Hand-over note: servo motor for a packaging-machine builder

The customer drives infeed belts directly from the motor shaft, with no gearbox. They need a compact synchronous servo motor that cools itself, and they will take 5,000 a year.

**Duty**
- 6 Nm held at standstill, 4.6 Nm at 3000 rpm, and 22.8 Nm for seconds.
- The belt pulls 690 N sideways at the middle of the shaft end, with 138 N of thrust toward the motor.
- Bearings must last 15,000 hours at full side load and 3000 rpm.

**Their machine**
- A thick aluminium wall carries the motor: 95 mm spigot bore, four M8 screws on a 115 mm circle, 100 mm square flange. The screws go in from the motor's side.
- Pulleys are bored for a smooth 19 k6 shaft end, 40 mm long.
- The drive runs on 400 V (560 V DC link) and gives 4.5 A continuously and 25 A for seconds. It reads a single-turn EnDat encoder and a KTY84 winding sensor, which needs reinforced separation to IEC 61800-5-1. Rotation follows IEC 60034-8.
- Power and encoder cables have M23 plugs. Fitters must be able to lead each cable forward, rearward or out to its own side after the motor is bolted on.

**Room and mass**
- With the plugs off and the cable outlets turned any of those ways: 210 mm behind the mounting face, 65 mm to either side of the shaft's axis and 100 mm above it.
- 6 kg at most.

**Surroundings**
- Up to 40 °C, with dust and splashed water: IP64.

**Our side**
- We are a motor builder with our own winding hall. Few of our people can join and sleeve coil ends by hand.
- Cast or moulded parts may need no more than one side slide in the tool.

---

**Torque without a fan**

Standing still at 6 Nm is the hard case, because it takes the highest lasting current and no fan moves the air. The 22.8 Nm peak lasts only seconds, so it loads the joints and the iron more than the cooling.

I take a stack 90 mm across with a 50 mm bore, 70 mm long. At 50 mm long, the same torque needs 1.4 times the current. Even with shorter coils, copper heat rises by a factor of (70/50)² × 151/191 = 1.55. At 90 mm long, the extra iron, copper and housing add about 0.9 kg and take the motor past 6 kg. So 70 mm stays.

For the winding I compare coils spread over several slots with one coil round each tooth. Spread coils cross at their ends, so they need longer copper and sheets between the phases. Twelve tooth coils with ten poles avoid both.

The 560 V link gives 560/√2 = 396 V between phases. I aim for 98 V per 1000 rpm, or 294 V at full speed, which leaves room for the winding's own drop. That constant equals 1.62 Nm/A, so 6 Nm needs 3.7 A. With an estimated 0.65 mWb a pole and a winding factor of 0.933, the voltage asks for about 250 turns a phase. Four coils of 60 give 240, some 5% under, and the slot has no room for more with 2 mm of air between coils. The constant must be measured.

The wire is 0.7 mm bare. Each coil has 0.51 ohm, so two phases in series have 4.1 ohms. With 5% fewer turns, 6 Nm takes 3.9 A, so cold loss at stall is 3 × 3.9² × 2.05 = 94 W.

The rotor carries twenty NdFeB magnets, 3 mm thick at the middle, on ten flats. They are glued, then banded with glass tape 0.4 mm thick. The band's outside is 48.8 mm, which leaves 0.6 mm of running clearance.

**Keeping the grip when hot**

The housing must carry heat from the stack and hold it against peak torque. A die-cast tube 115 mm long needs draft in its bore, and then uneven boring. An extruded 6063-T6 profile has the same section throughout, so I saw it and bore it. Its wall is 5 mm at the flats round the stack.

Aluminium outgrows steel by about 0.001 mm a kelvin on 90 mm. The stack is therefore 90.18 mm in a 90 H6 seat, 0.098 to 0.215 mm tight. With the housing at 105 °C, the loosest pair keeps about 0.014 mm. That gives roughly 1 MPa and, at friction 0.12, about 100 Nm. The key only sets the angle. The price is a tight cold fit: 0.215/90 × 70,000 = 167 MPa in the wall, close to this alloy's 170 MPa yield. The keyway's 4.2 mm wall sees 167 × 5/4.2 = 199 MPa, which is over it. The profile needs a stronger alloy, such as 6082-T6, and first housings must be measured after shrinking.

The rotor pack has no key either. Its 24 H7 bore sits on a 24.05 h6 seat, at least 0.016 mm tight. Peak torque needs 3 MPa there. Even if only the ring of iron inside the rotor's holes counts, the fit gives about 20 MPa.

**Shaft, bearings and shields**

The bearing centres are 113.5 mm apart, and the belt pulls 31.5 mm ahead of the front one. The front bearing carries 690 × 145/113.5 = 881 N and the rear one 191 N. I choose a 6205 in front. A 20 mm bore would leave a shoulder of only 0.5 mm behind the 19 mm shaft end; 25 mm gives the pulley 3 mm. At a usual rating of 14 kN, (14,000/881)³ million turns last about 22,000 hours at 3000 rpm.

The front bearing is fixed by circlips. The rear 6202 slides in its seat, because housing and shaft grow apart by about 0.1 mm. A 200 N wave spring behind it exceeds the 138 N thrust, so the front bearing stays on its shoulder. Its push is under a quarter of that bearing's side load and hardly shortens its life. The rear bearing feels it more: 0.56 × 191 + 1.7 × 200 = 450 N. At a usual rating of 7.65 kN, it lasts about 27,000 hours.

The shaft is C45, turned and ground. At the root of the 19 mm end, bending is 690 × 20 × 32/(π × 19³) = 20 MPa. Tripled for the sharp corner, it stays far below C45's fatigue limit of some 250 MPa.

Long tie rods could clamp both shields, but they would run down the corner channels, where the four M8 screws and their key need to go. Instead, each shield is screwed to the housing by itself, with eight M4 in front and four behind. Both shields and the cover are A380 die castings. At 5,000 a year their pockets, ribs and cored holes come from the tool, and only seats, joints, holes and two notches in the cover are machined.

**Cables that leave three ways**

Connectors over the stator would need a box on the housing and leads past the stack. I put them on the rear shield, which already has a chamber for the encoder. They are bought angled M23 receptacles on swivels, 36 mm apart. Each turns through 257° once its neighbour is turned 45° aside, which covers forward, outward and rearward. One slide in the rear shield's tool cores both lead ways.

Twenty-four coil ends joined and sleeved by hand would choke the winding hall. A ring-shaped board takes them all, forms the star point and carries a keyed socket. The socket reaches through a window in the bearing wall, so the rear shield comes off without unsoldering. The narrowest copper lane is 0.67 mm² against the wire's 0.385 mm².

The KTY84 sits in a closed polyimide sleeve between two coils. Its leads have their own chamber in the plug. The earth lead has its own M4 screw on bare metal. The bought EnDat encoder sits on three lugs of the rear shield, with its hub drawn into a taper in the shaft, and a keyed plug takes its twelve leads.

O-rings seal both housing joints, the cover, the connector feet and the swivels. The front bearing's lips close the shaft opening.

**Putting it together**

The stack is welded, lined, capped, wound, wedged, joined to its board and varnished. It drops from the rear into the housing at 170 °C, when the bore has grown about 0.31 mm. The rotor goes into the front shield with its bearing, and the two enter together. The rear shield arrives with both connectors wired. The stator plug, encoder and cover follow. Four cover screws reopen the encoder for service, and two notches take a screwdriver to lift the cover.

**What holds and what must be tested**

- 6 Nm at standstill: to be tested. Hot magnets lower the constant, and I estimate 5.2 Nm at 3.7 A. Reaching 6 Nm then needs about 4.3 A, by estimate only just under the drive's 4.5 A, and at over 10 A/mm². The casing sheds only some 50 W to air (0.08 m² × 10 W/m²K × 65 K), so the customer's wall must take the rest. This is the weakest point: before release we must ask what heat that wall takes and work out the winding's temperature. If it is too high, the stack must grow, by some 15 mm at most to stay within 6 kg.
- 4.6 Nm at 3000 rpm: to be tested. With 60 turns a coil, the induced voltage takes about 280 V of 396 V; the winding's drop under load and the heating must be measured.
- 22.8 Nm peak: to be tested. The teeth saturate, and I estimate 22.5 Nm hot at 22 A, slightly short. The drive has 25 A, so its limit must be set higher, after working out whether the hot magnets withstand it.
- Side load and thrust: met. Bearing life: met by calculation, 22,000 hours in front and 27,000 behind against 15,000; grease life to be tested.
- Room: met. The connectors reach about 186 mm behind the face, 58 mm aside and 90 mm above the axis; 210, 65 and 100 mm are allowed.
- Mass: met, 5.3 kg.
- Flange, shaft end, plugs, encoder and rotation: met (95 j6 spigot, 115 mm circle, 19 k6 × 40 mm, M23, EnDat, U-V-W clockwise).
- Cable directions: met.
- Sensor separation: built in; voltage test to confirm.
- IP64 and 40 °C: to be tested. The front relies on the bearing's lips alone, and the FR4 board lies beside a hot winding. Leaking lips would call for a shaft seal in the front shield, and a board worked out above 130 °C for a class F laminate.
- Tool slides and hand joining: met.

Two smaller weak spots remain. Nothing locates a connector foot until its screws are in, and walls stand close to most screws, which slows the fitter. A jig must hold the foot, and a long key reach the screws.

design.py (build123d, millimetres) builds the pieces and their assembly, and ends with product, the parts list, where each made piece names the folder of its shop programs. Its other words: bodies: what moves as one, the first standing still; joins: how the copies of a body hold; joints: a tree, each at 0 in the pose drawn; after: joints that move first; holds_by: the pair that keeps a setting, or hand, or load; flexible: thin and springy; cables: drawn only; order: each copy with the way it comes from, and how far; show: about six seconds of the product at work; stands: false if it is held, hung or bolted down; mounted: what a wall, door or bench holds; in_place: wound, tied or threaded where it sits; carries: the load of its use; yearly: how many are made in a year; spec: the ratings, loads, sizes and flows of such a product; drives: what moves each axis; tolerances: datums, sizes and fits that matter, by piece. Part 1 of 2:

FILE: design.py
"""Self-cooled synchronous servo motor: 6 Nm, 3000 rpm, 400 V, 100 mm flange, two M23 swivel connectors."""

import math
from functools import cache

from build123d import *


# Pieces on the motor's axis are built with Z along it, toward the shaft end, and Y up.
# A station is a distance along that axis from the mounting face.

# Body
SIDE = 100
HALF = SIDE / 2
FLAT = 33  # half the width of each flat, between the corner channels
FACET = 5.5
EDGE_R = 1.5
SEAM = 0.4
FRONT_LEN, HOUSING_LEN, REAR_LEN = 18, 115, 31.5
HOUSING_AT = -FRONT_LEN
REAR_AT = HOUSING_AT - HOUSING_LEN
COVER_AT = REAR_AT - REAR_LEN
LEAD_IN = 0.5

# Die castings
STOCK = 0.5
DRAFT, PIN_DRAFT, CORE_DRAFT = 0.8, 2, 3
CAST_R, SOFT_R = 1.2, 0.8
SLIDE_FOOT = 15  # the length of the slide's pins outside the casting

# Flange: spigot and bolt circle to IEC 60072 FF115
SPIGOT_D, SPIGOT_H = 95, 3
MOUNT_PCD, MOUNT_D = 115, 9
MOUNT_FACE_D = 15.5  # spot face for M8 socket screws on ISO 7092 washers
EAR, EAR_R, EAR_FILLET = 9.5, 8, 2
NOTCH_W, NOTCH_DEPTH = 10, 5.8

# Shield screws, dowels and registers
SCREW_OUT, SCREW_ACROSS = 45, 28.5
SIDE_SCREWS = [(i * SCREW_OUT, j * SCREW_ACROSS) for i, j in ((1, 1), (-1, 1), (-1, -1), (1, -1))]
FRONT_SCREWS = SIDE_SCREWS + [(y, x) for x, y in SIDE_SCREWS]
M3_CLEAR, M4_CLEAR = 3.4, 4.5
TAP_DRILL = {3: 2.5, 4: 3.3, 5: 4.2, 6: 5}
PITCH = {3: 0.5, 4: 0.7, 5: 0.8, 6: 1}
HOUSING_THREAD, HOUSING_DRILL = 13, 15.5
WASHER_T = 1.2
CORING_OUT, CORING_ACROSS, CORING_D = 45.3, 21, 3.6  # cored holes that keep the walls even
DOWEL_XY, DOWEL_D, DOWEL_LEN, DOWEL_IN = (CORING_OUT, -CORING_ACROSS), 4, 10, 6
DOWEL_SLIP, DOWEL_TIGHT = DOWEL_D + 0.1, DOWEL_D - 0.01  # the registers centre the shields, the dowels only clock them
DOWEL_SOCKET = DOWEL_LEN - DOWEL_IN + 0.5
REGISTER_D, COVER_REGISTER_D, REGISTER_PLAY, REGISTER_LEN, REGISTER_WALL = 92, 90, 0.03, 5, 3.5
CORD, GROOVE_W, GROOVE_DEPTH, GROOVE_FROM = 1.5, 2, 1.15, 1.5  # O-rings squeezed 23% in grooves 77% full

# Bearings with two lip seals (2RS), which shut the shaft's opening, greased for life, clearance C3: bore, outside, width
FRONT_BEARING, REAR_BEARING = (25, 52, 15), (15, 35, 11)
FRONT_BEARING_AT, REAR_BEARING_AT = -19, -130.5
FRONT_TIGHT, REAR_TIGHT, SEAT_SLIDE = 0.006, 0.005, 0.02  # the middle of k5 on the shaft
# The bevelled bore circlip wedges on the slanted wall of its groove: it takes up 0.2 and clamps the outer ring on its shoulder
BORE_CLIP_D, BORE_CLIP_T, BORE_CLIP_BEVEL = 54, 2, 15
BORE_GROOVE_D, BORE_GROOVE_W, BORE_GROOVE_UNDER = 55, 1.85, 0.3  # root, width behind the bearing at the bore, and run-in under the bearing
SHAFT_CLIP_D, SHAFT_CLIP_W, SHAFT_CLIP_T = 23.9, 1.3, 1.2  # DIN 471
SPRING_LEN = REAR_BEARING_AT - REAR_AT

# Front shield inside
OPENING_D, FRONT_BOSS_D, FRONT_BOSS_AT = 44, 58, -1  # the boss stays behind the shaft's shoulder, clear of any hub
FRONT_POCKET_D, FRONT_WEB = 89, (-17.5, -14)
FRONT_HUB_D, FRONT_HUB_END = 61, -24
RIB_W = 4.5

# Rear shield
POCKET_FROM, POCKET_OUT, POCKET_ACROSS, POCKET_R = 7, 40.5, 22.5, 4.5
PAD = 49.3  # height of the milled connector face over the axis
REAR_WALL, CHAMBER_D, CHAMBER_DRAFT = 3.5, 87.2, 1.8
REAR_HUB_D, REAR_HUB_LEN, SHAFT_HOLE_D = 43, 14, 26
LUG_R, LUG_W, LUG_H = (23.5, 37), 9, 9  # encoder lugs
WINDOW_PLAY = 0.8  # round the stator socket
CEILING_RIB, CEILING_RIB_W = 38.5, 6.5  # under the inner connector screws
EARTH_R, EARTH_ANGLE, EARTH_BOSS_D, EARTH_H, LUG_T = 38, 28, 9, 7, 0.8

# Rear cover
COVER_T, PANEL_T, PANEL_HALF = 2, 3.2, 39
COVER_DISH_D, COVER_DISH = 76, 1.2
COVER_SCREWS = [(j * SCREW_ACROSS, i * 44.5) for i, j in ((1, 1), (-1, 1), (-1, -1), (1, -1))]
COVER_SCREW_LEN, COVER_THREAD, COVER_DRILL = 6, 5.1, 6.2
PRY_ANGLES, PRY_FROM, PRY_W, PRY_DEPTH, PRY_R = (45, 225), 46.8, 8, 1.2, 2.5  # two opposite notches for a screwdriver

# Stator
SHEET, SHEETS = 0.5, 140
STACK = SHEET * SHEETS
STACK_FRONT = -37
STACK_REAR = STACK_FRONT - STACK
STATOR_SEAT, STATOR_BORE, SHOULDER_D = 90, 50, 88
STATOR_TIGHT = 0.18  # a shrink fit, which still grips when the hot housing has outgrown the stack
STATOR_D = STATOR_SEAT + STATOR_TIGHT
KEY_W, KEY_TIP, KEY_R, KEYWAY_W, KEYWAY_TO = 4.8, 45.65, 0.25, 5, 45.8  # the key only clocks the stack, so that the socket meets its window
TEETH, TOOTH_W, SHOE, YOKE, SLOT_OPEN, SLOT_R = 12, 7, 26.6, 39.6, 2.6, 0.5
HALF_PITCH = 180 / TEETH
TOOTH_ANGLES = [HALF_PITCH * (2 * k + 1) for k in range(TEETH)]
PEG_R, PEG_D, PEG_HOLE, WELD_GROOVE_D = 41.4, 1.8, 2, 2.4
# Every path from wire to iron is over 3 long: the liner stands out at both ends and wraps the shoes, and the wedge laps it
LINER_T, LINER_OVER, LINER_LIP = 0.25, 3, 1.75
WEDGE_AT, WEDGE_TO, WEDGE_T = 27.3, 29.2, 0.35
CAP_WALL, CAP_W, CAP_INNER_H, FRONT_CAP_H, REAR_CAP_H = 1.4, 16, 8, 12.5, 17
COPPER, WIRE = 0.7, 0.74  # bare, and over the enamel
WIRE_PITCH, FIRST_TURN = 0.76, 38.75
# The slot's floor leans toward the coil, so the outer layers stand back from the yoke and leave the liner its whole thickness
LAYERS = ((0, 12), (12, 1), (1, 12), (12, 1), (2, 8), (5, 2))  # first and last place of each, from the yoke inward: 60 turns, with 2 of air to the next coil
CROSSOVER = 0.84  # what each layer's crossings add at the rear end
BOARD_D, BOARD_BORE, BOARD_T = 88, 46, 1.6
BOARD_AT = STACK_REAR - REAR_CAP_H - BOARD_T
COIL_HOLE, PHASE_HOLE, SENSOR_HOLE, BOARD_PEG_HOLE = 1, 1.7, 3.2, 2.3
SENSOR_R, SENSOR_ANGLE, SENSOR_D, SENSOR_LEN = 29.15, 330, 2.4, 24
SLEEVE_T = 0.3  # the second barrier between winding and sensor

# Stator socket and plug: three phases, and the sensor in a chamber of its own
SOCKET_X, SOCKET_W, SOCKET_LEN, SOCKET_H, SOCKET_BASE = 35.6, 6.5, 22.5, 12, 5
PHASE_POLES, SENSOR_POLE, SENSOR_PITCH = (-2.5, 3, 8.5), -8.5, 2.4
POLE_PHASES = "UWV"  # so that U, V, W in turn drive the shaft clockwise, seen from its end, to IEC 60034-8
TAIL_X, TAIL_D = 30.5, 1.4
PHASE_TAILS = [(TAIL_X, y) for y in PHASE_POLES]
NOSE, NOSE_LEN, GRIP_W, GRIP_LEN = 3.6, 6, 5, 7

# Rotor
POLES, ROTOR_FLAT, ROTOR_D, BAND_T = 10, 21, 48, 0.4
MAGNET_W, MAGNET_LEN, MAGNET_PLAY = 12.2, STACK / 2, 0.1
ROTOR_BORE, ROTOR_TIGHT = 24, 0.05  # h6 in H7: this fit alone carries the torque
ROTOR_HOLE_R, ROTOR_HOLE_D, ROTOR_RIB_H, ROTOR_CORNER_R = 16.2, 4, 0.8, 0.25
LOCK_R, LOCK_D, LOCK_H, LOCKS = 17.5, 2, 0.25, 5  # half-sheared interlocks, by which the die clocks the sheets and joins them to a pack
LOCK_SPOTS = [(LOCK_R, 180 / POLES + k * 360 / LOCKS) for k in range(LOCKS)]
RING_LEN, RING_TIGHT = 5, 0.07
RING_BORE = ROTOR_BORE + ROTOR_TIGHT - RING_TIGHT
RING_LAND_D, RING_LAND = 31, 0.5  # only this land lies on the pack, so the magnets have that much room at each end

# Shaft
END_D, END_LEN, END_CHAMFER, END_TIGHT = 19, 40, 1, 0.01  # 19 k6, with its shoulder in the mounting face, to IEC 60072
COLLAR_D, NECK_D, SHAFT_REAR = 31, 20, -135
COLLAR_AT = STACK_FRONT + RING_LEN
CORE_END = STACK_REAR - RING_LEN - 1.5
RELIEF_W, RELIEF = 2, 0.3  # grinding run-outs
END_THREAD, END_DRILL, CENTRE_D = 16, 21, 9.6  # tapped centre after DIN 332 D M6
TAPER_D, TAPER_LEN, TAPER_THREAD, TAPER_DRILL = 9.25, 12, 23, 26  # encoder taper 1:10

# Encoder
ENCODER_D, ENCODER_LEN, ENCODER_FLANGE, ENCODER_PCD = 65, 22, 5, 57
ENCODER_SEAT = 6
ENCODER_AT = REAR_AT - ENCODER_SEAT
ENCODER_ANGLES = (90, 210, 330)
ENCODER_SCREW_SEAT = 10
PLUG_XY, PLUG_SIZE, PLUG_Z = (-18, 15), (12, 5, 9), -14
BAY_FLOOR = -8

# M23 connectors, built with Z along the swivel and X along the barrel
CONNECTOR_BACK, CONNECTOR_Y = 12.5, 18
FOOT, FOOT_PLATE, FOOT_H, FOOT_PITCH = 25, 2.2, 10, 19.8  # the M23 flange's pattern; a ball-end key reaches each screw past the turned elbow
FOOT_SCREWS = [(i * FOOT_PITCH / 2, j * FOOT_PITCH / 2) for i in (-1, 1) for j in (-1, 1)]
FOOT_THREAD, FOOT_DRILL, WAY_DEPTH = 6.8, 8.3, 15
WAY_D, SWIVEL_BORE, SWIVEL_D, FOOT_RING_D = 13.5, 12.5, 16, 16
BUSH_BORE, BUSH_LEN, BUSH_COLLAR_D, BUSH_COLLAR = 11.5, 10, 15, 1.5
SWIVEL_FROM, SNAP_AT, SNAP_T, FRICTION_AT, FRICTION_CORD = 3, 4.4, 0.7, 7.2, 1
ELBOW_D, ELBOW_H, ELBOW_BACK, ELBOW_FRONT, ELBOW_NECK_D = 26, 26.7, -15.5, 21, 24.4
BARREL_D, BARREL_THREAD, BARREL_BORE, BARREL_END = 21.3, 22.7, 19, 39.2
INSERT_FROM, INSERT_TO, CHAMBER_FROM = 17, 28, 11
SWIVEL_RANGE, SWIVEL_ASIDE = (-40, 217), 45  # outward, from one side of its neighbour round to the other, with that one turned aside


def polar(r, angle):
    return r * math.cos(math.radians(angle)), r * math.sin(math.radians(angle))


def slope(angle):
    return math.tan(math.radians(angle))


def half_section(points):
    """A face through (radius, z) points, to be revolved about Z; a third number rounds that corner."""
    with BuildSketch(Plane.XZ) as section:
        with BuildLine():
            Polyline(*[p[:2] for p in points], close=True)
        make_face()
        for r, z, radius in (p for p in points if len(p) > 2):
            fillet(section.vertices().sort_by_distance((r, z, 0))[0], radius)
    return section.sketch


def ring_section(bore, outside, z0, z1):
    return half_section([(bore / 2, z0), (outside / 2, z0), (outside / 2, z1), (bore / 2, z1)])


def cored_section(bore, outside, mouth, floor, draft=CORE_DRAFT):
    """A drafted ring pocket with a rounded floor; bore and outside hold at its mouth."""
    lean = abs(floor - mouth) * slope(draft)
    return half_section([(bore / 2, mouth), (outside / 2, mouth), (outside / 2 - lean, floor, CAST_R), (bore / 2 + lean, floor, CAST_R)])


def core_pin(d, mouth, tip, blind=True):
    """A drafted pin of the die, d across at its root."""
    r = d / 2 - abs(tip - mouth) * slope(PIN_DRAFT)
    return revolved(half_section([(0, mouth), (d / 2, mouth), (r, tip, 0.6) if blind else (r, tip), (0, tip)]))


def tapped_section(size, face, way, thread, drill, point=140):
    """A blind tapped hole from the face at z, running along way (1 or -1)."""
    core = TAP_DRILL[size] / 2
    steps = [(0, 0), (size / 2, 0), (size / 2, thread), (core, thread), (core, drill), (0, drill + core * slope(90 - point / 2))]
    return half_section([(r, face + way * depth) for r, depth in steps])


def revolved(section):
    with BuildPart() as solid:
        revolve(section, axis=Axis.Z)
    return solid.part


def body_outline(z=0.0, inset=0.0):
    """The section of the body: four flats and four corner channels."""
    half, flat = HALF - inset, FLAT - inset
    quarter = [(half, flat), (flat + FACET, flat), (flat, flat + FACET), (flat, half)]
    with BuildSketch(Plane.XY.offset(z)) as outline:
        Polygon(*[Vector(p).rotate(Axis.Z, a) for a in (0, 90, 180, 270) for p in quarter], align=None)
        fillet([v for v in outline.vertices() if max(abs(v.X), abs(v.Y)) > half - 0.01], EDGE_R)
        fillet([v for v in outline.vertices() if max(abs(v.X), abs(v.Y)) < flat + FACET + 0.01], CAST_R)
    return outline.sketch


def screw_pocket(z, x, y, grow=0.0):
    """The section of the rear screw pocket round the screw at x, y."""
    size = 20
    with BuildSketch(Plane.XY.offset(z)) as pocket:
        with Locations((math.copysign(POCKET_OUT + size / 2, x), math.copysign(POCKET_ACROSS + size / 2, y))):
            RectangleRounded(size + 2 * grow, size + 2 * grow, POCKET_R + grow)
    return pocket.sketch


def pocket_lips(casting, length):
    """The long edges where the rear screw pockets break out of the body."""
    long = [e for e in casting.edges() if length - 0.1 < e.bounding_box().size.Z < length + 1]
    on_flat = [e for e in long if abs(e.center().X) > HALF - 1 and abs(e.center().Y) < POCKET_ACROSS + 0.1]
    in_channel = [e for e in long if POCKET_OUT - 1 < abs(e.center().X) < POCKET_OUT + 0.1 and abs(e.center().Y) > FLAT - 1]
    return on_flat + in_channel


def register_cut(d, face, way, reach=75):
    """What the lathe takes off a joint face and its register with the O-ring groove; way points into the mating bore."""
    r, end = (d - REGISTER_PLAY) / 2, REGISTER_LEN
    root, inside = d / 2 - GROOVE_DEPTH, d / 2 - REGISTER_WALL - 2
    steps = [(reach, 0), (r, 0), (r, GROOVE_FROM), (root, GROOVE_FROM), (root, GROOVE_FROM + GROOVE_W), (r, GROOVE_FROM + GROOVE_W),
             (r, end - LEAD_IN), (r - LEAD_IN, end), (inside, end), (inside, end + 2), (reach, end + 2)]
    return half_section([(radius, face + way * z) for radius, z in steps])


def register_stock(d, face, way):
    """The register as cast, still full inside, on the raw joint face."""
    outer, root = d / 2 + STOCK, face + way * STOCK
    end, foot = root + way * REGISTER_LEN, outer + REGISTER_LEN * slope(CORE_DRAFT)
    return half_section([(0, face), (foot + 1, face), (foot + 1, root), (foot, root, 0.6), (outer, end), (0, end)])


# ---------------------------------------------------------------- housing and shields

@cache
def front_cores():
    """What the die's front half forms behind the mounting face: eight screw notches, the mounting holes and the shaft's opening."""
    with BuildPart() as cores:
        for x, y in FRONT_SCREWS:
            out = Vector(math.copysign(1, x), 0) if abs(x) > abs(y) else Vector(0, math.copysign(1, y))
            with BuildSketch(Plane.XY.offset(-NOTCH_DEPTH)):
                with Locations(Vector(x, y) + out * 5):
                    SlotCenterToCenter(10, NOTCH_W - 0.4, rotation=90 * abs(out.Y))
            extrude(amount=NOTCH_DEPTH + SPIGOT_H + STOCK, taper=-PIN_DRAFT)
        fillet(cores.edges().group_by(Axis.Z)[0], 0.6)
        with PolarLocations(MOUNT_PCD / 2, 4, 45):
            add(core_pin(MOUNT_D - 0.5, STOCK, -EAR, blind=False))
        add(core_pin(OPENING_D - 0.6, SPIGOT_H + STOCK, FRONT_BEARING_AT + FRONT_BEARING[2] - STOCK, blind=False))
    return cores.part


def all_round(x, y):
    return [(i * x, j * y) for i in (-1, 1) for j in (-1, 1)]


@cache
def front_casting():
    back, hub_end, top = -FRONT_LEN - STOCK, FRONT_HUB_END - STOCK, SPIGOT_H + STOCK
    seat, bore, spigot = FRONT_BEARING_AT + FRONT_BEARING[2] - STOCK, FRONT_BEARING[1] / 2, SPIGOT_D / 2 + STOCK
    with BuildPart() as channel:
        with BuildSketch(Plane.XY.offset(back - 1)):
            flat = FLAT - 0.4
            Polygon((flat + FACET, flat), (70, flat), (70, 70), (flat, 70), (flat, flat + FACET), align=None)
        extrude(amount=1 - back - EAR, taper=1.5)
        fillet(channel.faces().sort_by(Axis.Z)[-1].edges(), EAR_FILLET)
    with BuildPart() as pockets:
        lean = (top - FRONT_WEB[1]) * slope(PIN_DRAFT)
        revolve(half_section([(0, top), (FRONT_POCKET_D / 2, top), (FRONT_POCKET_D / 2 - lean, FRONT_WEB[1]), (FRONT_BOSS_D / 2 + lean, FRONT_WEB[1]),
                              (FRONT_BOSS_D / 2, FRONT_BOSS_AT), (0, FRONT_BOSS_AT)]), axis=Axis.Z)
        for angle in (0, 90):
            with BuildSketch(Plane.XY.offset(FRONT_WEB[1])):
                Rectangle(SIDE, RIB_W, rotation=angle)
            extrude(amount=-FRONT_WEB[1] - 2, taper=PIN_DRAFT, mode=Mode.SUBTRACT)
        fillet([e for e in pockets.edges() if e.center().Z < -3], CAST_R)
    with BuildPart() as casting:
        with BuildSketch(Plane.XY.offset(STOCK)):
            RectangleRounded(SIDE, SIDE, EAR_R)
        extrude(amount=back - STOCK, taper=DRAFT)
        with PolarLocations(0, 4):
            add(channel.part, mode=Mode.SUBTRACT)
        rims = [e for e in casting.edges() if back + 0.01 < e.center().Z < 0.01 - EAR and max(abs(e.center().X), abs(e.center().Y)) > HALF - 3]
        fillet(rims, CAST_R)
        # Spigot, register and bearing hub
        revolve(half_section([(0, 0), (spigot + 1.2, 0), (spigot + 1.2, STOCK), (spigot + 0.15, STOCK, 0.6), (spigot, top), (0, top)]), axis=Axis.Z)
        revolve(register_stock(REGISTER_D, -FRONT_LEN, -1), axis=Axis.Z)
        revolve(half_section([(0, back), (FRONT_HUB_D / 2 + (back - hub_end) * slope(CORE_DRAFT), back), (FRONT_HUB_D / 2, hub_end), (0, hub_end)]), axis=Axis.Z)
        revolve(cored_section(FRONT_HUB_D, REGISTER_D - 2 * REGISTER_WALL + 0.3, hub_end, FRONT_WEB[0]), axis=Axis.Z, mode=Mode.SUBTRACT)
        # Ribbed pockets in the front, and the cored holes
        add(pockets.part, mode=Mode.SUBTRACT)
        add(front_cores(), mode=Mode.SUBTRACT)
        revolve(half_section([(0, seat), (bore - 1, seat, 0.6), (bore - 0.25, hub_end), (0, hub_end)]), axis=Axis.Z, mode=Mode.SUBTRACT)
        with Locations(*FRONT_SCREWS):
            add(core_pin(M4_CLEAR - 0.5, back, -NOTCH_DEPTH, blind=False), mode=Mode.SUBTRACT)
        with Locations(*all_round(CORING_OUT, CORING_ACROSS), *all_round(CORING_ACROSS, CORING_OUT)):
            add(core_pin(CORING_D, back, -NOTCH_DEPTH - 2), mode=Mode.SUBTRACT)
    return casting.part


def groove_width(r):
    """From the front bearing to the slanted wall of its circlip's groove, at that radius."""
    return BORE_GROOVE_W - (r - FRONT_BEARING[1] / 2) * slope(BORE_CLIP_BEVEL)


def make_front_shield():
    seat, bore, mouth, spigot = FRONT_BEARING_AT + FRONT_BEARING[2], FRONT_BEARING[1] / 2, OPENING_D / 2, SPIGOT_D / 2
    root, under = BORE_GROOVE_D / 2, FRONT_BEARING_AT + BORE_GROOVE_UNDER
    with BuildPart() as shield:
        add(front_casting())
        # Mounting face and spigot
        revolve(half_section([(75, 0), (spigot, 0), (spigot, SPIGOT_H - LEAD_IN), (spigot - LEAD_IN, SPIGOT_H), (0, SPIGOT_H), (0, 5), (75, 5)]), axis=Axis.Z, mode=Mode.SUBTRACT)
        revolve(register_cut(REGISTER_D, -FRONT_LEN, -1), axis=Axis.Z, mode=Mode.SUBTRACT)
        # The shaft's opening, bearing seat and circlip groove
        wall = [(r, FRONT_BEARING_AT - groove_width(r)) for r in (root, bore)]
        revolve(half_section([(0, FRONT_BOSS_AT), (mouth + LEAD_IN, FRONT_BOSS_AT), (mouth, FRONT_BOSS_AT - LEAD_IN), (mouth, seat), (bore, seat), (bore, under),
                              (root, under), *wall, (bore, FRONT_HUB_END + LEAD_IN), (bore + LEAD_IN, FRONT_HUB_END),
                              (35, FRONT_HUB_END), (35, FRONT_HUB_END - 2), (0, FRONT_HUB_END - 2)]), axis=Axis.Z, mode=Mode.SUBTRACT)
        with PolarLocations(MOUNT_PCD / 2, 4, 45):
            Hole(MOUNT_D / 2)
        with Locations((0, 0, -EAR - 0.05)), PolarLocations(MOUNT_PCD / 2, 4, 45):
            Cylinder(MOUNT_FACE_D / 2, FRONT_LEN, align=(Align.CENTER, Align.CENTER, Align.MAX), mode=Mode.SUBTRACT)
        with Locations(*FRONT_SCREWS):
            Hole(M4_CLEAR / 2)
        with Locations(DOWEL_XY):
            add(dowel_socket(-FRONT_LEN, 1), mode=Mode.SUBTRACT)
    return shield.part


def blind_hole(d, face, way, depth, *below):
    """A flat-bottomed hole with its lead-in; below are further (radius, depth) steps."""
    steps = [(0, 0), (d / 2 + 0.3, 0), (d / 2, 0.3), (d / 2, depth), *below]
    return revolved(half_section([(r, face + way * z) for r, z in (*steps, (0, steps[-1][1]))]))


def dowel_socket(face, way):
    return blind_hole(DOWEL_SLIP, face, way, DOWEL_SOCKET)


def make_housing():
    register, seat, land, pilot = REGISTER_D / 2, STATOR_SEAT / 2, SHOULDER_D / 2, DOWEL_D / 2 - 0.1
    shoulder, front, rear = STACK_FRONT - HOUSING_AT, -REGISTER_LEN - 1, REGISTER_LEN + 1 - HOUSING_LEN
    with BuildPart() as housing:
        extrude(body_outline(), amount=-HOUSING_LEN)
        chamfer(housing.edges().filter_by(Plane.XY), SEAM)
        # Registers, stator shoulder, stator seat and keyway
        revolve(half_section([(0, 0), (register + LEAD_IN, 0), (register, -1), (register, front), (land, front), (land, shoulder), (seat, shoulder), (seat, rear + 1),
                              (seat + LEAD_IN, rear), (register, rear), (register, 1 - HOUSING_LEN), (register + LEAD_IN, -HOUSING_LEN), (0, -HOUSING_LEN)]), axis=Axis.Z, mode=Mode.SUBTRACT)
        Box(KEYWAY_TO, KEYWAY_W, HOUSING_LEN, align=(Align.MIN, Align.CENTER, Align.MAX), mode=Mode.SUBTRACT)
        for face, way, screws in ((0, -1, FRONT_SCREWS), (-HOUSING_LEN, 1, SIDE_SCREWS)):
            with Locations(*screws):
                add(revolved(tapped_section(4, face, way, HOUSING_THREAD, HOUSING_DRILL)), mode=Mode.SUBTRACT)
            with Locations(DOWEL_XY):
                add(blind_hole(DOWEL_TIGHT, face, way, DOWEL_IN, (pilot, DOWEL_IN), (pilot, DOWEL_IN + 0.6)), mode=Mode.SUBTRACT)
    return housing.part


@cache
def chamber_core():
    """The room for the encoder and the leads, behind the bearing wall."""
    back = -REAR_LEN - STOCK
    with BuildPart() as core:
        with BuildSketch(Plane.XY.offset(-REAR_WALL)):
            Circle(CHAMBER_D / 2)
        extrude(amount=back + REAR_WALL, taper=-CHAMBER_DRAFT)
        fillet(core.faces().sort_by(Axis.Z)[-1].edges(), CAST_R)
        with BuildSketch(Plane.XY.offset(-REAR_WALL)):
            with Locations(*[Rot(Z=a) * Pos(sum(LUG_R) / 2, 0) for a in ENCODER_ANGLES]):
                RectangleRounded(LUG_R[1] - LUG_R[0], LUG_W, 2.5)
        extrude(amount=REAR_WALL - LUG_H, taper=CORE_DRAFT + 2, mode=Mode.SUBTRACT)
        fillet([e for w in core.faces().sort_by(Axis.Z)[-1].inner_wires() for e in w.edges()], 0.8)
        with BuildSketch(Plane.XY.offset(-REAR_WALL)):
            with Locations(polar(EARTH_R, EARTH_ANGLE)):
                Circle(EARTH_BOSS_D / 2)
        extrude(amount=REAR_WALL - EARTH_H, taper=CORE_DRAFT + 2, mode=Mode.SUBTRACT)
        with BuildSketch(Plane.XY.offset(-REAR_WALL)):
            with Locations(*[(way * (CONNECTOR_Y - FOOT_PITCH / 2), CEILING_RIB + 6) for way in (-1, 1)]):
                RectangleRounded(CEILING_RIB_W, 12, 3)
        extrude(amount=back + REAR_WALL, taper=CHAMBER_DRAFT, mode=Mode.SUBTRACT)
    return core.part


def socket_outline(z, grow=0.0):
    with BuildSketch(Plane.XY.offset(z)) as outline:
        with Locations((SOCKET_X, 0)):
            RectangleRounded(SOCKET_W + 2 * grow, SOCKET_LEN + 2 * grow, 1 + grow)
    return outline.sketch


def pad_plane(y):
    """On the connector face of the rear shield, at the swivel on that side."""
    return Plane(origin=(y, PAD, -CONNECTOR_BACK), x_dir=(0, 0, 1), z_dir=(0, 1, 0))


@cache
def way_cores():
    """The pins of the die's slide: they core the ways for the leads, and a lead for each outer connector screw."""
    grow = 2 * SLIDE_FOOT * slope(PIN_DRAFT)
    with BuildPart() as cores:
        for way in (-1, 1):
            with Locations(pad_plane(way * CONNECTOR_Y)):
                add(core_pin(WAY_D - 0.5 + grow, SLIDE_FOOT, -WAY_DEPTH, blind=False))
                with Locations(*[(x, y) for x, y in FOOT_SCREWS if y * way > 0]):
                    add(core_pin(TAP_DRILL[3] + grow, SLIDE_FOOT, -FOOT_THREAD))
    return cores.part


@cache
def rear_casting():
    """As the die's two halves form it, before the slide's pins are taken out of it."""
    back, tall, bore = -REAR_LEN - STOCK, REAR_HUB_LEN + STOCK, REAR_BEARING[1] / 2
    with BuildPart() as casting:
        extrude(body_outline(STOCK), amount=back - STOCK, taper=DRAFT)
        for x, y in SIDE_SCREWS:
            extrude(screw_pocket(-POCKET_FROM, x, y), amount=back + POCKET_FROM, taper=-1, mode=Mode.SUBTRACT)
        fillet(pocket_lips(casting, REAR_LEN - POCKET_FROM), SOFT_R)
        # Register and bearing hub
        revolve(register_stock(REGISTER_D, 0, 1), axis=Axis.Z)
        revolve(half_section([(0, 0), (REAR_HUB_D / 2 + tall * slope(PIN_DRAFT), 0), (REAR_HUB_D / 2, tall), (0, tall)]), axis=Axis.Z)
        revolve(cored_section(REAR_HUB_D, REGISTER_D - 2 * REGISTER_WALL + 0.6, tall, STOCK, PIN_DRAFT), axis=Axis.Z, mode=Mode.SUBTRACT)
        revolve(half_section([(0, tall), (bore - 0.25, tall), (bore - 0.85, STOCK, 0.6), (SHAFT_HOLE_D / 2, STOCK), (SHAFT_HOLE_D / 2 + 0.4, -REAR_WALL), (0, -REAR_WALL)]),
                axis=Axis.Z, mode=Mode.SUBTRACT)
        # Chamber, window and cored holes
        add(chamber_core(), mode=Mode.SUBTRACT)
        extrude(socket_outline(STOCK, WINDOW_PLAY), amount=-REAR_WALL - STOCK, taper=-CORE_DRAFT - 2, mode=Mode.SUBTRACT)
        for spots, d, mouth, tip in ((all_round(CORING_ACROSS, CORING_OUT), CORING_D, back, back + 9), (COVER_SCREWS, 2.9, back, COVER_DRILL - REAR_LEN - 0.2),
                                     ([(way * (CORING_ACROSS + 1), CORING_OUT) for way in (-1, 1)], CORING_D, STOCK, -4),
                                     ([(way * 25, -44.5) for way in (-1, 1)], 6, STOCK, -20), (all_round(CORING_OUT, CORING_ACROSS), CORING_D, STOCK, -5)):
            with Locations(*spots):
                add(core_pin(d, mouth, tip), mode=Mode.SUBTRACT)
    return casting.part


def make_rear_shield():
    bore, mouth = (REAR_BEARING[1] + SEAT_SLIDE) / 2, COVER_REGISTER_D / 2
    with BuildPart() as shield:
        add(rear_casting())
        add(way_cores(), mode=Mode.SUBTRACT)
        revolve(register_cut(REGISTER_D, 0, 1), axis=Axis.Z, mode=Mode.SUBTRACT)
        # Sliding bearing seat, encoder seat and the cover's register
        revolve(half_section([(0, 0), (bore, 0), (bore, REAR_HUB_LEN - LEAD_IN), (bore + LEAD_IN, REAR_HUB_LEN), (25, REAR_HUB_LEN), (25, 16), (0, 16)]), axis=Axis.Z, mode=Mode.SUBTRACT)
        seat = ENCODER_D / 2 + SEAT_SLIDE / 2
        revolve(half_section([(0, -ENCODER_SEAT), (seat, -ENCODER_SEAT), (seat, LEAD_IN - LUG_H), (seat + 2 * LEAD_IN, -LUG_H - LEAD_IN), (0, -LUG_H - LEAD_IN)]), axis=Axis.Z, mode=Mode.SUBTRACT)
        floor = REGISTER_LEN + LEAD_IN - REAR_LEN
        revolve(half_section([(0, floor), (mouth, floor), (mouth, 1 - REAR_LEN), (mouth + LEAD_IN, -REAR_LEN), (75, -REAR_LEN), (75, -REAR_LEN - 2), (0, -REAR_LEN - 2)]), axis=Axis.Z, mode=Mode.SUBTRACT)
        with Locations(*SIDE_SCREWS):
            Hole(M4_CLEAR / 2)
        with Locations(*COVER_SCREWS):
            add(revolved(tapped_section(4, -REAR_LEN, 1, COVER_THREAD, COVER_DRILL, point=180)), mode=Mode.SUBTRACT)
        with Locations(DOWEL_XY):
            add(dowel_socket(0, -1), mode=Mode.SUBTRACT)
        for spots, d in (([polar(ENCODER_PCD / 2, a) for a in ENCODER_ANGLES], 3), ([polar(EARTH_R, EARTH_ANGLE)], 4)):
            with Locations(*spots):
                Cylinder(d / 2, 2 * LUG_H, mode=Mode.SUBTRACT)
        # Connector face, with a way for the lead bush and four tapped holes on each side
        with Locations((0, PAD, 0)):
            Box(SIDE, 2, SIDE, align=(Align.CENTER, Align.MIN, Align.CENTER), mode=Mode.SUBTRACT)
        for y in (-CONNECTOR_Y, CONNECTOR_Y):
            with Locations(pad_plane(y)):
                for d, depth in ((WAY_D, WAY_DEPTH), (BUSH_COLLAR_D, BUSH_COLLAR)):
                    Cylinder(d / 2, depth, align=(Align.CENTER, Align.CENTER, Align.MAX), mode=Mode.SUBTRACT)
                with Locations(*FOOT_SCREWS):
                    add(revolved(tapped_section(3, 0, -1, FOOT_THREAD, FOOT_DRILL)), mode=Mode.SUBTRACT)
    return shield.part


@cache
def cover_casting():
    inset, grow = (REAR_LEN + STOCK) * slope(DRAFT), (REAR_LEN - POCKET_FROM) * slope(1)
    rise = PANEL_T - COVER_T
    plates = []
    for thickness in (COVER_T, PANEL_T):
        with BuildPart() as plate:
            extrude(body_outline(STOCK, inset), amount=-thickness - STOCK, taper=CORE_DRAFT)
            for x, y in SIDE_SCREWS:
                extrude(screw_pocket(STOCK, x, y, grow), amount=-thickness - STOCK, taper=-CORE_DRAFT, mode=Mode.SUBTRACT)
            fillet(pocket_lips(plate, thickness), SOFT_R + 0.3)
            fillet(plate.faces().sort_by(Axis.Z)[0].edges(), SOFT_R)
        plates.append(plate.part)
    with BuildPart() as casting:
        add(plates[1])
        # The screws stand on two ledges, above and below the raised panel
        with BuildSketch(Plane.YZ):
            Polygon((PANEL_HALF - rise, -PANEL_T), (HALF, -PANEL_T), (HALF, SOFT_R - COVER_T), (PANEL_HALF + SOFT_R, SOFT_R - COVER_T), align=None)
            mirror(about=Plane.YZ)
        extrude(amount=HALF, both=True, mode=Mode.SUBTRACT)
        add(plates[0])
        revolve(register_stock(COVER_REGISTER_D, 0, 1), axis=Axis.Z)
        end, bore = REGISTER_LEN + STOCK, COVER_REGISTER_D / 2 - REGISTER_WALL
        revolve(half_section([(0, end), (bore, end), (bore - 0.3, STOCK, CAST_R), (COVER_DISH_D / 2, STOCK), (COVER_DISH_D / 2 - 2, -COVER_DISH, CAST_R), (0, -COVER_DISH)]),
                axis=Axis.Z, mode=Mode.SUBTRACT)
    return casting.part


def make_rear_cover():
    with BuildPart() as cover:
        add(cover_casting())
        revolve(register_cut(COVER_REGISTER_D, 0, 1), axis=Axis.Z, mode=Mode.SUBTRACT)
        with Locations(*COVER_SCREWS):
            Hole(M4_CLEAR / 2)
        with BuildSketch():
            with Locations(*[Rot(Z=a) * Pos(PRY_FROM, 0) for a in PRY_ANGLES]):
                RectangleRounded(2 * PRY_W, PRY_W, PRY_R, align=(Align.MIN, Align.CENTER))
        extrude(amount=-PRY_DEPTH, mode=Mode.SUBTRACT)
    return cover.part


# ---------------------------------------------------------------- stator

def beside_tooth(*points):
    """Points along and across a tooth, as they lie in the slot on +X beside it."""
    return [tuple(Vector(p).rotate(Axis.Z, -HALF_PITCH))[:2] for p in points]


def slot_outline():
    """The corners of the slot on +X, with its opening into the bore."""
    tip = SHOE * slope(HALF_PITCH) - SLOT_OPEN / 2 / math.cos(math.radians(HALF_PITCH))
    half = [(STATOR_BORE / 2 - 1.5, -SLOT_OPEN / 2), *beside_tooth((SHOE, tip), (SHOE, TOOTH_W / 2), (YOKE, TOOTH_W / 2))]
    return half + [(x, -y) for x, y in half[::-1]]


def make_stator_lamination():
    # The welds in the four grooves are left out
    with BuildSketch() as slot:
        Polygon(*slot_outline(), align=None)
        fillet(slot.vertices(), SLOT_R)
    with BuildPart() as lamination:
        with BuildSketch() as blank:
            Circle(STATOR_D / 2)
            Rectangle(KEY_TIP, KEY_W, align=(Align.MIN, Align.CENTER))
            fillet([v for v in blank.vertices() if abs(v.Y) > 1], KEY_R)
            Circle(STATOR_BORE / 2, mode=Mode.SUBTRACT)
            with PolarLocations(0, TEETH):
                add(slot.sketch, mode=Mode.SUBTRACT)
            with PolarLocations(PEG_R, TEETH, HALF_PITCH):
                Circle(PEG_HOLE / 2, mode=Mode.SUBTRACT)
            with PolarLocations(STATOR_D / 2, 4, 45):
                Circle(WELD_GROOVE_D / 2, mode=Mode.SUBTRACT)
        extrude(amount=SHEET)
    return lamination.part


def liner_corners():
    """The outside of the slot liner on +X: from the back of one tooth's shoe round the yoke to the back of the next."""
    half = beside_tooth((SHOE, TOOTH_W / 2 + LINER_LIP), (SHOE, TOOTH_W / 2), (YOKE, TOOTH_W / 2))
    return half + [(x, -y) for x, y in half[::-1]]


def wedge_corners():
    """The outside of the slot wedge on +X: its back lies on the liner's lips, and its legs on the liner's sides."""
    side, lean = TOOTH_W / 2 + LINER_T, math.radians(HALF_PITCH)
    half = beside_tooth((WEDGE_TO, side), ((WEDGE_AT - side * math.sin(lean)) / math.cos(lean), side))
    return [(x, -y) for x, y in half] + half[::-1]


def folded_film(corners, thickness):
    """As long as the slot with both cuffs; each fold has an inside radius of one thickness."""
    with BuildPart() as film:
        with BuildSketch():
            with BuildLine():
                FilletPolyline(*corners, radius=2 * thickness)
                offset(amount=thickness, side=Side.LEFT)
            make_face()
        extrude(amount=STACK + 2 * LINER_OVER)
    return film.part


def make_slot_liner():
    return folded_film(liner_corners(), LINER_T)


def make_slot_wedge():
    """A channel that shuts the slot between the shoes and the coils."""
    return folded_film(wedge_corners(), WEDGE_T)


def tooth_cap(height, pegs):
    """pegs are (z, way) on the post."""
    half, crest = TOOTH_W / 2, LINER_OVER + TOOTH_W / 2 + LINER_T
    with BuildPart() as cap:
        # Saddle under the coil, an inner cheek, a stop that keeps the turns off the wedge, and an outer cheek
        with BuildSketch(Plane.YZ.offset(SHOE - 0.5)):
            with BuildLine():
                flank = half - 0.05
                Polyline((-flank, crest - flank), (-half, 0), (half, 0), (flank, crest - flank))
                ThreePointArc((flank, crest - flank), (0, crest), (-flank, crest - flank))
            make_face()
        extrude(amount=YOKE - SHOE + 1)
        for middle, width, top in ((SHOE - CAP_WALL / 2, 10, CAP_INNER_H), (WEDGE_TO - CAP_WALL / 2, TOOTH_W - 1, height - 2.5), (YOKE + CAP_WALL / 2, CAP_W, height)):
            with BuildSketch():
                with Locations((middle, 0)):
                    RectangleRounded(CAP_WALL, width, 0.4)
            extrude(amount=top, taper=0.7)
        with BuildSketch():
            with Locations((PEG_R, 0)):
                Circle(1.55)
        extrude(amount=height, taper=0.7)
        for z, way in pegs:
            peg = half_section([(0, z), (PEG_D / 2, z), (PEG_D / 2 - 0.03, z + way * 1.7), (PEG_D / 2 - 0.3, z + way * 2), (0, z + way * 2)])
            revolve(Pos(PEG_R, 0) * peg, axis=Axis((PEG_R, 0, 0), (0, 0, 1)))
        with BuildSketch():
            with Locations(((SHOE + YOKE) / 2, 0)):
                RectangleRounded(YOKE - SHOE - 1, TOOTH_W - 2 * CAP_WALL, 1)
        extrude(amount=crest - CAP_WALL - 0.3, taper=8, mode=Mode.SUBTRACT)
    return cap.part


def make_front_cap():
    return tooth_cap(FRONT_CAP_H, [(0, -1)])


def make_rear_cap():
    """Its second peg carries the connection ring 1.5 clear of the coil."""
    return tooth_cap(REAR_CAP_H, [(0, -1), (REAR_CAP_H, 1)])


def coil_turns():
    """Each turn as (distance from the motor's axis, half width, layer): the layers run inward and outward in turn."""
    turns = []
    for layer, (first, last) in enumerate(LAYERS):
        step, half = 1 if last > first else -1, TOOTH_W / 2 + LINER_T + WIRE / 2 + layer * WIRE_PITCH
        turns += [(FIRST_TURN - k * WIRE_PITCH, half, layer) for k in range(first, last + step, step)]
    return turns


def coil_runs():
    """The straight runs of the wire as (start, end), from lead to lead; half circles join them. The stack's rear face is z = 0."""
    turns = coil_turns()
    front, lead = STACK + LINER_OVER, -REAR_CAP_H - BOARD_T - 1
    # A crossing to another place rides over the layer below; one that only climbs lies halfway between the two
    levels = [(a[2] + b[2]) / 2 if a[0] == b[0] else b[2] for a, b in zip(turns, turns[1:])]
    rear = [lead, *(-LINER_OVER - CROSSOVER * level for level in levels), lead]
    runs = []
    for k, (x, y, _) in enumerate(turns):
        runs += [(Vector(x, y, rear[k]), Vector(x, y, front)), (Vector(x, -y, front), Vector(x, -y, rear[k + 1]))]
    return runs


def make_coil():
    runs = coil_runs()
    with BuildPart() as coil:
        with BuildLine() as wire:
            for start, end in runs:
                Line(start, end)
            for (start, end), (after, _) in zip(runs, runs[1:]):
                ThreePointArc(end, (end + after) / 2 + (end - start).normalized() * (after - end).length / 2, after)
        with BuildSketch(Plane(origin=runs[0][0])):
            Circle(WIRE / 2)
        sweep(path=wire.wire())
    return coil.part


def coil_leads():
    """Where the start and the end of each coil pass through the connection ring."""
    runs = coil_runs()
    return [[tuple(p.rotate(Axis.Z, angle))[:2] for p in (runs[0][0], runs[-1][1])] for angle in TOOTH_ANGLES]


def make_connection_ring():
    with BuildPart() as board:
        with BuildSketch():
            Circle(BOARD_D / 2)
            Circle(BOARD_BORE / 2, mode=Mode.SUBTRACT)
            for spots, d in (([polar(PEG_R, a) for a in TOOTH_ANGLES], BOARD_PEG_HOLE), (sum(coil_leads(), []), COIL_HOLE),
                             (PHASE_TAILS, PHASE_HOLE), ([polar(SENSOR_R, SENSOR_ANGLE)], SENSOR_HOLE)):
                with Locations(*spots):
                    Circle(d / 2, mode=Mode.SUBTRACT)
        extrude(amount=BOARD_T)
    return board.part


# ---------------------------------------------------------------- rotor

def shaft_steps():
    """The ground seats as (diameter, from, to), from the shaft end back."""
    return [(END_D + END_TIGHT, 0, END_LEN), (FRONT_BEARING[0] + FRONT_TIGHT, FRONT_BEARING_AT, 0),
            (ROTOR_BORE + ROTOR_TIGHT, CORE_END, COLLAR_AT), (REAR_BEARING[0] + REAR_TIGHT, SHAFT_REAR, REAR_BEARING_AT + REAR_BEARING[2])]

def make_shaft():
    (end, _, _), (front, front_at, _), (core, _, _), (rear, _, rear_at) = [(d / 2, a, b) for d, a, b in shaft_steps()]
    collar, neck, c = COLLAR_D / 2, NECK_D / 2, LEAD_IN
    clip = FRONT_BEARING_AT + FRONT_BEARING[2]
    with BuildPart() as shaft:
        revolve(half_section([(0, END_LEN), (end - END_CHAMFER, END_LEN), (end, END_LEN - END_CHAMFER), (end, 0), (front - 0.35, 0), (front, -0.8),
                              (front, front_at), (collar - c, front_at), (collar, front_at - c), (collar, COLLAR_AT), (core, COLLAR_AT),
                              (core, CORE_END + 1), (core - c, CORE_END), (neck, CORE_END), (neck, rear_at + c), (neck - c, rear_at),
                              (rear, rear_at), (rear, SHAFT_REAR + c), (rear - c, SHAFT_REAR), (0, SHAFT_REAR)]), axis=Axis.Z)
        # Circlip groove and grinding run-outs
        revolve(ring_section(SHAFT_CLIP_D, COLLAR_D, clip, clip + SHAFT_CLIP_W), axis=Axis.Z, mode=Mode.SUBTRACT)
        for r, z in ((front, front_at), (core, COLLAR_AT - RELIEF_W), (rear, rear_at - RELIEF_W)):
            revolve(ring_section(2 * (r - RELIEF), COLLAR_D, z, z + RELIEF_W), axis=Axis.Z, mode=Mode.SUBTRACT)
        # Tapped centre in the shaft end, and the encoder's taper
        revolve(tapped_section(6, END_LEN, -1, END_THREAD, END_DRILL), axis=Axis.Z, mode=Mode.SUBTRACT)
        revolve(half_section([(0, END_LEN), (CENTRE_D / 2, END_LEN), (0, END_LEN - CENTRE_D / 2 / slope(30))]), axis=Axis.Z, mode=Mode.SUBTRACT)
        revolve(tapped_section(5, SHAFT_REAR, 1, TAPER_THREAD, TAPER_DRILL), axis=Axis.Z, mode=Mode.SUBTRACT)
        revolve(half_section([(0, SHAFT_REAR), (TAPER_D / 2 + 0.35, SHAFT_REAR), (TAPER_D / 2 - 0.035, SHAFT_REAR + 0.7),
                              ((TAPER_D - TAPER_LEN / 10) / 2, SHAFT_REAR + TAPER_LEN), (0, SHAFT_REAR + TAPER_LEN)]), axis=Axis.Z, mode=Mode.SUBTRACT)
    return shaft.part


def rotor_outline():
    """Ten flats for the magnets, with a locating rib at each corner."""
    half = MAGNET_W / 2 + MAGNET_PLAY
    pole = [(ROTOR_FLAT + ROTOR_RIB_H, -half), (ROTOR_FLAT, -half), (ROTOR_FLAT, half), (ROTOR_FLAT + ROTOR_RIB_H, half)]
    return [tuple(Vector(p).rotate(Axis.Z, k * 360 / POLES))[:2] for k in range(POLES) for p in pole]


def make_rotor_lamination():
    with BuildPart() as lamination:
        with BuildSketch() as blank:
            Polygon(*rotor_outline(), align=None)
            fillet(blank.vertices(), ROTOR_CORNER_R)
            Circle(ROTOR_BORE / 2, mode=Mode.SUBTRACT)
            with PolarLocations(ROTOR_HOLE_R, POLES):
                Circle(ROTOR_HOLE_D / 2, mode=Mode.SUBTRACT)
        extrude(amount=SHEET)
        for z, mode in ((SHEET, Mode.ADD), (0, Mode.SUBTRACT)):
            with BuildSketch(Plane.XY.offset(z)):
                with Locations(*[polar(*spot) for spot in LOCK_SPOTS]):
                    Circle(LOCK_D / 2)
            extrude(amount=LOCK_H, mode=mode)
    return lamination.part


def make_magnet():
    with BuildPart() as magnet:
        with BuildSketch() as loaf:
            Circle(ROTOR_D / 2)
            with Locations((ROTOR_FLAT, 0)):
                Rectangle(ROTOR_D, MAGNET_W, align=(Align.MIN, Align.CENTER), mode=Mode.INTERSECT)
            chamfer(loaf.vertices().group_by(Axis.X)[0], 0.3)
            fillet(loaf.vertices().group_by(Axis.X)[-1], 1.2)
        extrude(amount=MAGNET_LEN)
    return magnet.part


def make_balance_ring():
    """Its rim carries the band's edge."""
    # Its face is drilled where each rotor needs it for balance; left plain
    bore, rim, c = RING_BORE / 2, ROTOR_D / 2, LEAD_IN
    with BuildPart() as ring:
        revolve(half_section([(bore + c, 0), (RING_LAND_D / 2, 0), (RING_LAND_D / 2 + RING_LAND, RING_LAND), (rim, RING_LAND), (rim, RING_LEN - c), (rim - c, RING_LEN),
                              (bore + c, RING_LEN), (bore, RING_LEN - c), (bore, c)]), axis=Axis.Z)
    return ring.part


def make_rotor_band():
    return revolved(ring_section(ROTOR_D, ROTOR_D + 2 * BAND_T, 1 - RING_LEN, STACK + RING_LEN - 1))


# ---------------------------------------------------------------- bearings, seals and fasteners

# Each bearing is two solid rings, without its balls, cage and seal lips
def bearing_split(size):
    return size[0] + 0.32 * (size[1] - size[0])


def ball_track(size, play=0.0):
    """The room that the balls sweep, by which each ring holds the other."""
    with BuildPart() as track:
        with Locations((0, 0, size[2] / 2)):
            Torus(bearing_split(size) / 2 - 0.5, 1.2 + play)
    return track.part


def make_inner_ring(size):
    with BuildPart() as ring:
        revolve(ring_section(size[0], bearing_split(size), 0, size[2]), axis=Axis.Z)
        add(ball_track(size))
    return ring.part


def make_outer_ring(size):
    with BuildPart() as ring:
        revolve(ring_section(bearing_split(size) + 0.06, size[1], 0, size[2]), axis=Axis.Z)
        chamfer(ring.edges().filter_by(GeomType.CIRCLE).group_by(SortBy.RADIUS)[-1], 0.5)
        add(ball_track(size, 0.02), mode=Mode.SUBTRACT)
    return ring.part


def make_circlip(outside, bore, shift, eye_r, eye_d, gap, thickness):
    """An eccentric ring, open between two eyes."""
    with BuildPart() as clip:
        with BuildSketch():
            with Locations((0, min(shift, 0))):
                Circle(outside / 2)
            with Locations((0, max(shift, 0))):
                Circle(bore / 2, mode=Mode.SUBTRACT)
            eyes = [polar(eye_r, 90 + way * gap) for way in (-1, 1)]
            Polygon((0, 0), polar(40, 90 - gap), polar(40, 90 + gap), align=None, mode=Mode.SUBTRACT)
            with Locations(*eyes):
                Circle(eye_d / 2)
                Circle(1, mode=Mode.SUBTRACT)
        extrude(amount=thickness)
    return clip.part


def make_bore_circlip():
    rim, heel = BORE_CLIP_D / 2 + 1, FRONT_BEARING[1] / 2 - 1
    with BuildPart() as clip:
        add(make_circlip(BORE_CLIP_D, 46.8, 1, 22.8, 5.8, 15, BORE_CLIP_T))
        revolve(half_section([(heel, BORE_CLIP_T - groove_width(heel)), (rim, BORE_CLIP_T - groove_width(rim)), (rim, -1), (heel, -1)]), axis=Axis.Z, mode=Mode.SUBTRACT)
    return clip.part


def make_wave_spring():
    """Drawn at the working height; free, it stands 4.3 high. Its 200 N keep the front bearing loaded against the rated thrust of 138 N."""
    # Its two nested turns are drawn as one
    strip, waves, steps = 2 * 0.46, 3, 24
    rise = (SPRING_LEN - strip) / 2
    with BuildLine() as rims:
        for d in (27.8, 34.6):
            Spline(*[(*polar(d / 2, k * 360 / steps), rise * (1 + math.cos(2 * math.pi * waves * k / steps))) for k in range(steps)], periodic=True)
    with BuildPart() as spring:
        add(Solid.extrude(Face.make_surface_from_curves(*rims.edges()), (0, 0, strip)))
    return spring.part


def make_o_ring(bore, cord=CORD):
    with BuildPart() as ring:
        Torus((bore + cord) / 2, cord / 2)
    return ring.part


def make_screw(d, length, head_d, head_h, key, domed=False):
    with BuildPart() as screw:
        tip = 0.12 * d
        shank = [(0, -length), (d / 2 - tip, -length), (d / 2, tip - length), (d / 2, 0), (head_d / 2, 0)]
        crown = [(head_d / 2, 0.3 * head_h), (0.41 * head_d, 0.7 * head_h), (0.28 * head_d, head_h)] if domed else [(head_d / 2, head_h - d / 10), (head_d / 2 - d / 10, head_h)]
        revolve(half_section([*shank, *crown, (0, head_h)]), axis=Axis.Z)
        with BuildSketch(Plane.XY.offset(head_h)):
            RegularPolygon(key / 2, 6, major_radius=False)
        extrude(amount=-0.6 * head_h, mode=Mode.SUBTRACT)
    return screw.part


def make_spring_washer():
    return revolved(ring_section(4.1, 7, 0, WASHER_T))


def make_dowel():
    with BuildPart() as dowel:
        Cylinder(DOWEL_D / 2, DOWEL_LEN, align=(Align.CENTER, Align.CENTER, Align.MIN))
        chamfer(dowel.edges().filter_by(GeomType.CIRCLE), 0.3)
    return dowel.part


# ---------------------------------------------------------------- encoder and leads

def make_encoder_body():
    rim = ENCODER_D / 2
    with BuildPart() as body:
        revolve(half_section([(10.2, 0), (rim - LEAD_IN, 0), (rim, -LEAD_IN), (rim, -ENCODER_FLANGE), (rim - 1, -ENCODER_FLANGE), (rim - 1, 1 - ENCODER_LEN),
                              (rim - 2, -ENCODER_LEN), (10.2, -ENCODER_LEN)]), axis=Axis.Z)
        with BuildSketch(Plane.XY.offset(-ENCODER_FLANGE)):
            with PolarLocations(ENCODER_PCD / 2 + 3, len(ENCODER_ANGLES), ENCODER_ANGLES[0]):
                SlotCenterToCenter(6, 7)
        extrude(amount=-ENCODER_LEN, mode=Mode.SUBTRACT)
        with PolarLocations(ENCODER_PCD / 2, len(ENCODER_ANGLES), ENCODER_ANGLES[0]):
            Hole(M3_CLEAR / 2)
        # A bay for the leads, and in its floor the keyed socket
        with Locations((PLUG_XY[0], PLUG_XY[1] - 4, BAY_FLOOR)):
            Box(PLUG_SIZE[0] + 3, 30, 20, align=(Align.CENTER, Align.MIN, Align.MAX), mode=Mode.SUBTRACT)
        extrude(plug_outline(BAY_FLOOR, PLUG_XY), amount=PLUG_Z + PLUG_SIZE[2] - BAY_FLOOR, mode=Mode.SUBTRACT)
    return body.part


def plug_outline(z, at=(0, 0)):
    with BuildSketch(Plane.XY.offset(z)) as outline:
        with Locations(at):
            Rectangle(*PLUG_SIZE[:2])
            with Locations((0, -PLUG_SIZE[1] / 2)):
                Rectangle(2, 1.6)
    return outline.sketch


def make_encoder_plug():
    with BuildPart() as plug:
        extrude(plug_outline(0), amount=PLUG_SIZE[2])
        chamfer(plug.faces().sort_by(Axis.Z)[-1].edges(), 0.3)
    return plug.part


def make_encoder_hub():
    gauge, length = SHAFT_REAR - ENCODER_AT, TAPER_LEN - 2
    with BuildPart() as hub:
        revolve(half_section([(2.65, gauge + length), ((TAPER_D - length / 10) / 2, gauge + length), ((TAPER_D + gauge / 10) / 2, 0), (10, 0), (10, -16),
                              (4.75, -16), (4.75, -ENCODER_SCREW_SEAT), (2.65, -ENCODER_SCREW_SEAT)]), axis=Axis.Z)
    return hub.part


def noses(z):
    """One for each phase and one for the sensor's pair; the odd one keys the plug."""
    with BuildSketch(Plane.XY.offset(z)) as outline:
        with Locations(*[(SOCKET_X, y) for y in PHASE_POLES]):
            RectangleRounded(NOSE, NOSE, 0.5)
        with Locations((SOCKET_X, SENSOR_POLE)):
            RectangleRounded(2 * SENSOR_PITCH, SENSOR_PITCH + 0.4, 0.5)
    return outline.sketch


def make_stator_socket():
    """It stands on the connection ring by three solder tails, over the coils' ends, and reaches through the bearing wall."""
    inner, stand = TAIL_X - 3, 1.5
    with BuildPart() as socket:
        extrude(socket_outline(-stand), amount=stand - SOCKET_H)
        chamfer(socket.faces().sort_by(Axis.Z)[0].edges(), LEAD_IN)
        with BuildSketch():
            with Locations((inner, 0)):
                RectangleRounded(SOCKET_X - 1.5 - inner, SOCKET_LEN, 0.5, align=(Align.MIN, Align.CENTER))
        extrude(amount=-SOCKET_BASE)
        extrude(noses(-SOCKET_H), amount=NOSE_LEN, mode=Mode.SUBTRACT)
        with Locations(*PHASE_TAILS):
            Cylinder(TAIL_D / 2, BOARD_T + 1, align=(Align.CENTER, Align.CENTER, Align.MIN))
    return socket.part


def make_stator_plug():
    with BuildPart() as plug:
        extrude(noses(0), amount=NOSE_LEN - 0.2)
        chamfer(plug.edges().group_by(Axis.Z)[-1], 0.3)
        with BuildSketch():
            with Locations((SOCKET_X, 0)):
                RectangleRounded(GRIP_W, SOCKET_LEN, 1)
        extrude(amount=-GRIP_LEN)
    return plug.part


def make_lead_bush():
    """It keeps the leads off the casting where the swivel twists them; the connector's foot holds its collar down."""
    bore, way, collar = BUSH_BORE / 2, WAY_D / 2, BUSH_COLLAR_D / 2
    return revolved(half_section([(bore, 0), (collar, 0), (collar, -BUSH_COLLAR), (way, -BUSH_COLLAR), (way, -BUSH_LEN, 0.3), (bore, -BUSH_LEN, 0.6)]))


def make_sensor():
    with BuildPart() as sensor:
        Cylinder(SENSOR_D / 2, SENSOR_LEN, align=(Align.CENTER, Align.CENTER, Align.MIN))
        fillet(sensor.faces().sort_by(Axis.Z)[-1].edges(), 0.9)
    return sensor.part


def make_sensor_sleeve():
    """Shut at its tip, and open only behind the connection ring."""
    bore, tip = SENSOR_D / 2, SENSOR_LEN + SLEEVE_T
    return revolved(half_section([(bore, 0), (bore + SLEEVE_T, 0), (bore + SLEEVE_T, tip, 0.9 + SLEEVE_T), (0, tip), (0, SENSOR_LEN), (bore, SENSOR_LEN, 0.9)]))


def make_earth_lug():
    with BuildPart() as lug:
        with BuildSketch():
            Circle(3.8)
            Rectangle(9, 3.4, align=(Align.MIN, Align.CENTER))
            Circle(2.15, mode=Mode.SUBTRACT)
        extrude(amount=LUG_T)
        with BuildSketch(Plane.YZ.offset(5)):
            with Locations((0, 1.6)):
                Circle(1.6)
        extrude(amount=4.5)
    return lug.part


# ---------------------------------------------------------------- connectors

def make_connector_foot():
    with BuildPart() as foot:
        with BuildSketch():
            RectangleRounded(FOOT, FOOT, 2)
        extrude(amount=FOOT_PLATE)
        with BuildSketch(Plane.XY.offset(FOOT_PLATE)):
            Rectangle(FOOT - 0.4, FOOT - 0.4)
            Circle(13.8, mode=Mode.INTERSECT)
        extrude(amount=FOOT_H - FOOT_PLATE)
        chamfer(foot.faces().sort_by(Axis.Z)[-1].edges(), 0.7)
        with Locations(*FOOT_SCREWS):
            Hole(1.6)
            with Locations((0, 0, FOOT_PLATE)):
                Cylinder(3.3, FOOT_H, align=(Align.CENTER, Align.CENTER, Align.MIN), mode=Mode.SUBTRACT)
        revolve(half_section([(0, 0), (SWIVEL_BORE / 2, 0), (SWIVEL_BORE / 2, SWIVEL_FROM), (SWIVEL_D / 2, SWIVEL_FROM), (SWIVEL_D / 2, FOOT_H - 1),
                              (SWIVEL_D / 2 + LEAD_IN, FOOT_H), (0, FOOT_H)]), axis=Axis.Z, mode=Mode.SUBTRACT)
        revolve(ring_section(WAY_D, SWIVEL_D + 0.9, SNAP_AT - 0.05, SNAP_AT + SNAP_T + 0.05), axis=Axis.Z, mode=Mode.SUBTRACT)
        revolve(ring_section(FOOT_RING_D - 0.5, FOOT_RING_D - 0.5 + 2 * GROOVE_W, 0, GROOVE_DEPTH), axis=Axis.Z, mode=Mode.SUBTRACT)
    return foot.part


BARREL_AXIS = Plane(origin=(0, 0, ELBOW_H), x_dir=(0, 1, 0), z_dir=(1, 0, 0))


@cache
def elbow_skin(inset=0.0):
    """A level tube, rounded off at the back, on an upright neck."""
    with BuildPart() as skin:
        with BuildSketch(BARREL_AXIS.offset(ELBOW_FRONT)):
            Circle(ELBOW_D / 2 - inset)
        extrude(amount=ELBOW_BACK - ELBOW_FRONT - 1, taper=-1)
        fillet(skin.faces().sort_by(Axis.X)[-1].edges(), SOFT_R)
        with BuildSketch():
            with BuildLine():
                back = ELBOW_BACK + inset
                Polyline((-9.5 + inset, 10.8 - inset), (-4 + inset, 15 - inset), (30, 15), (30, -15), (-4 + inset, inset - 15), (-9.5 + inset, inset - 10.8))
                ThreePointArc((-9.5 + inset, inset - 10.8), (back, 0), (-9.5 + inset, 10.8 - inset))
            make_face()
        extrude(amount=50, mode=Mode.INTERSECT)
        neck = ELBOW_NECK_D / 2 - inset
        revolve(half_section([(0, FOOT_H), (neck - 1, FOOT_H), (neck - 1, FOOT_H + 2), (neck, FOOT_H + 2.6), (neck, ELBOW_H), (0, ELBOW_H)]), axis=Axis.Z)
    return skin.part


def seam_section(shift=0.0):
    """All that lies on the hood's side of the stepped seam."""
    with BuildSketch(Plane.XZ) as side:
        Polygon(*[(x + 0.4 * shift, z + shift) for x, z in ((-20, 38.5), (-8.5, 33), (-5.7, 33), (15, 12.3), (15, 0), (30, 0), (30, 50), (-20, 50))], align=None)
    return side.sketch
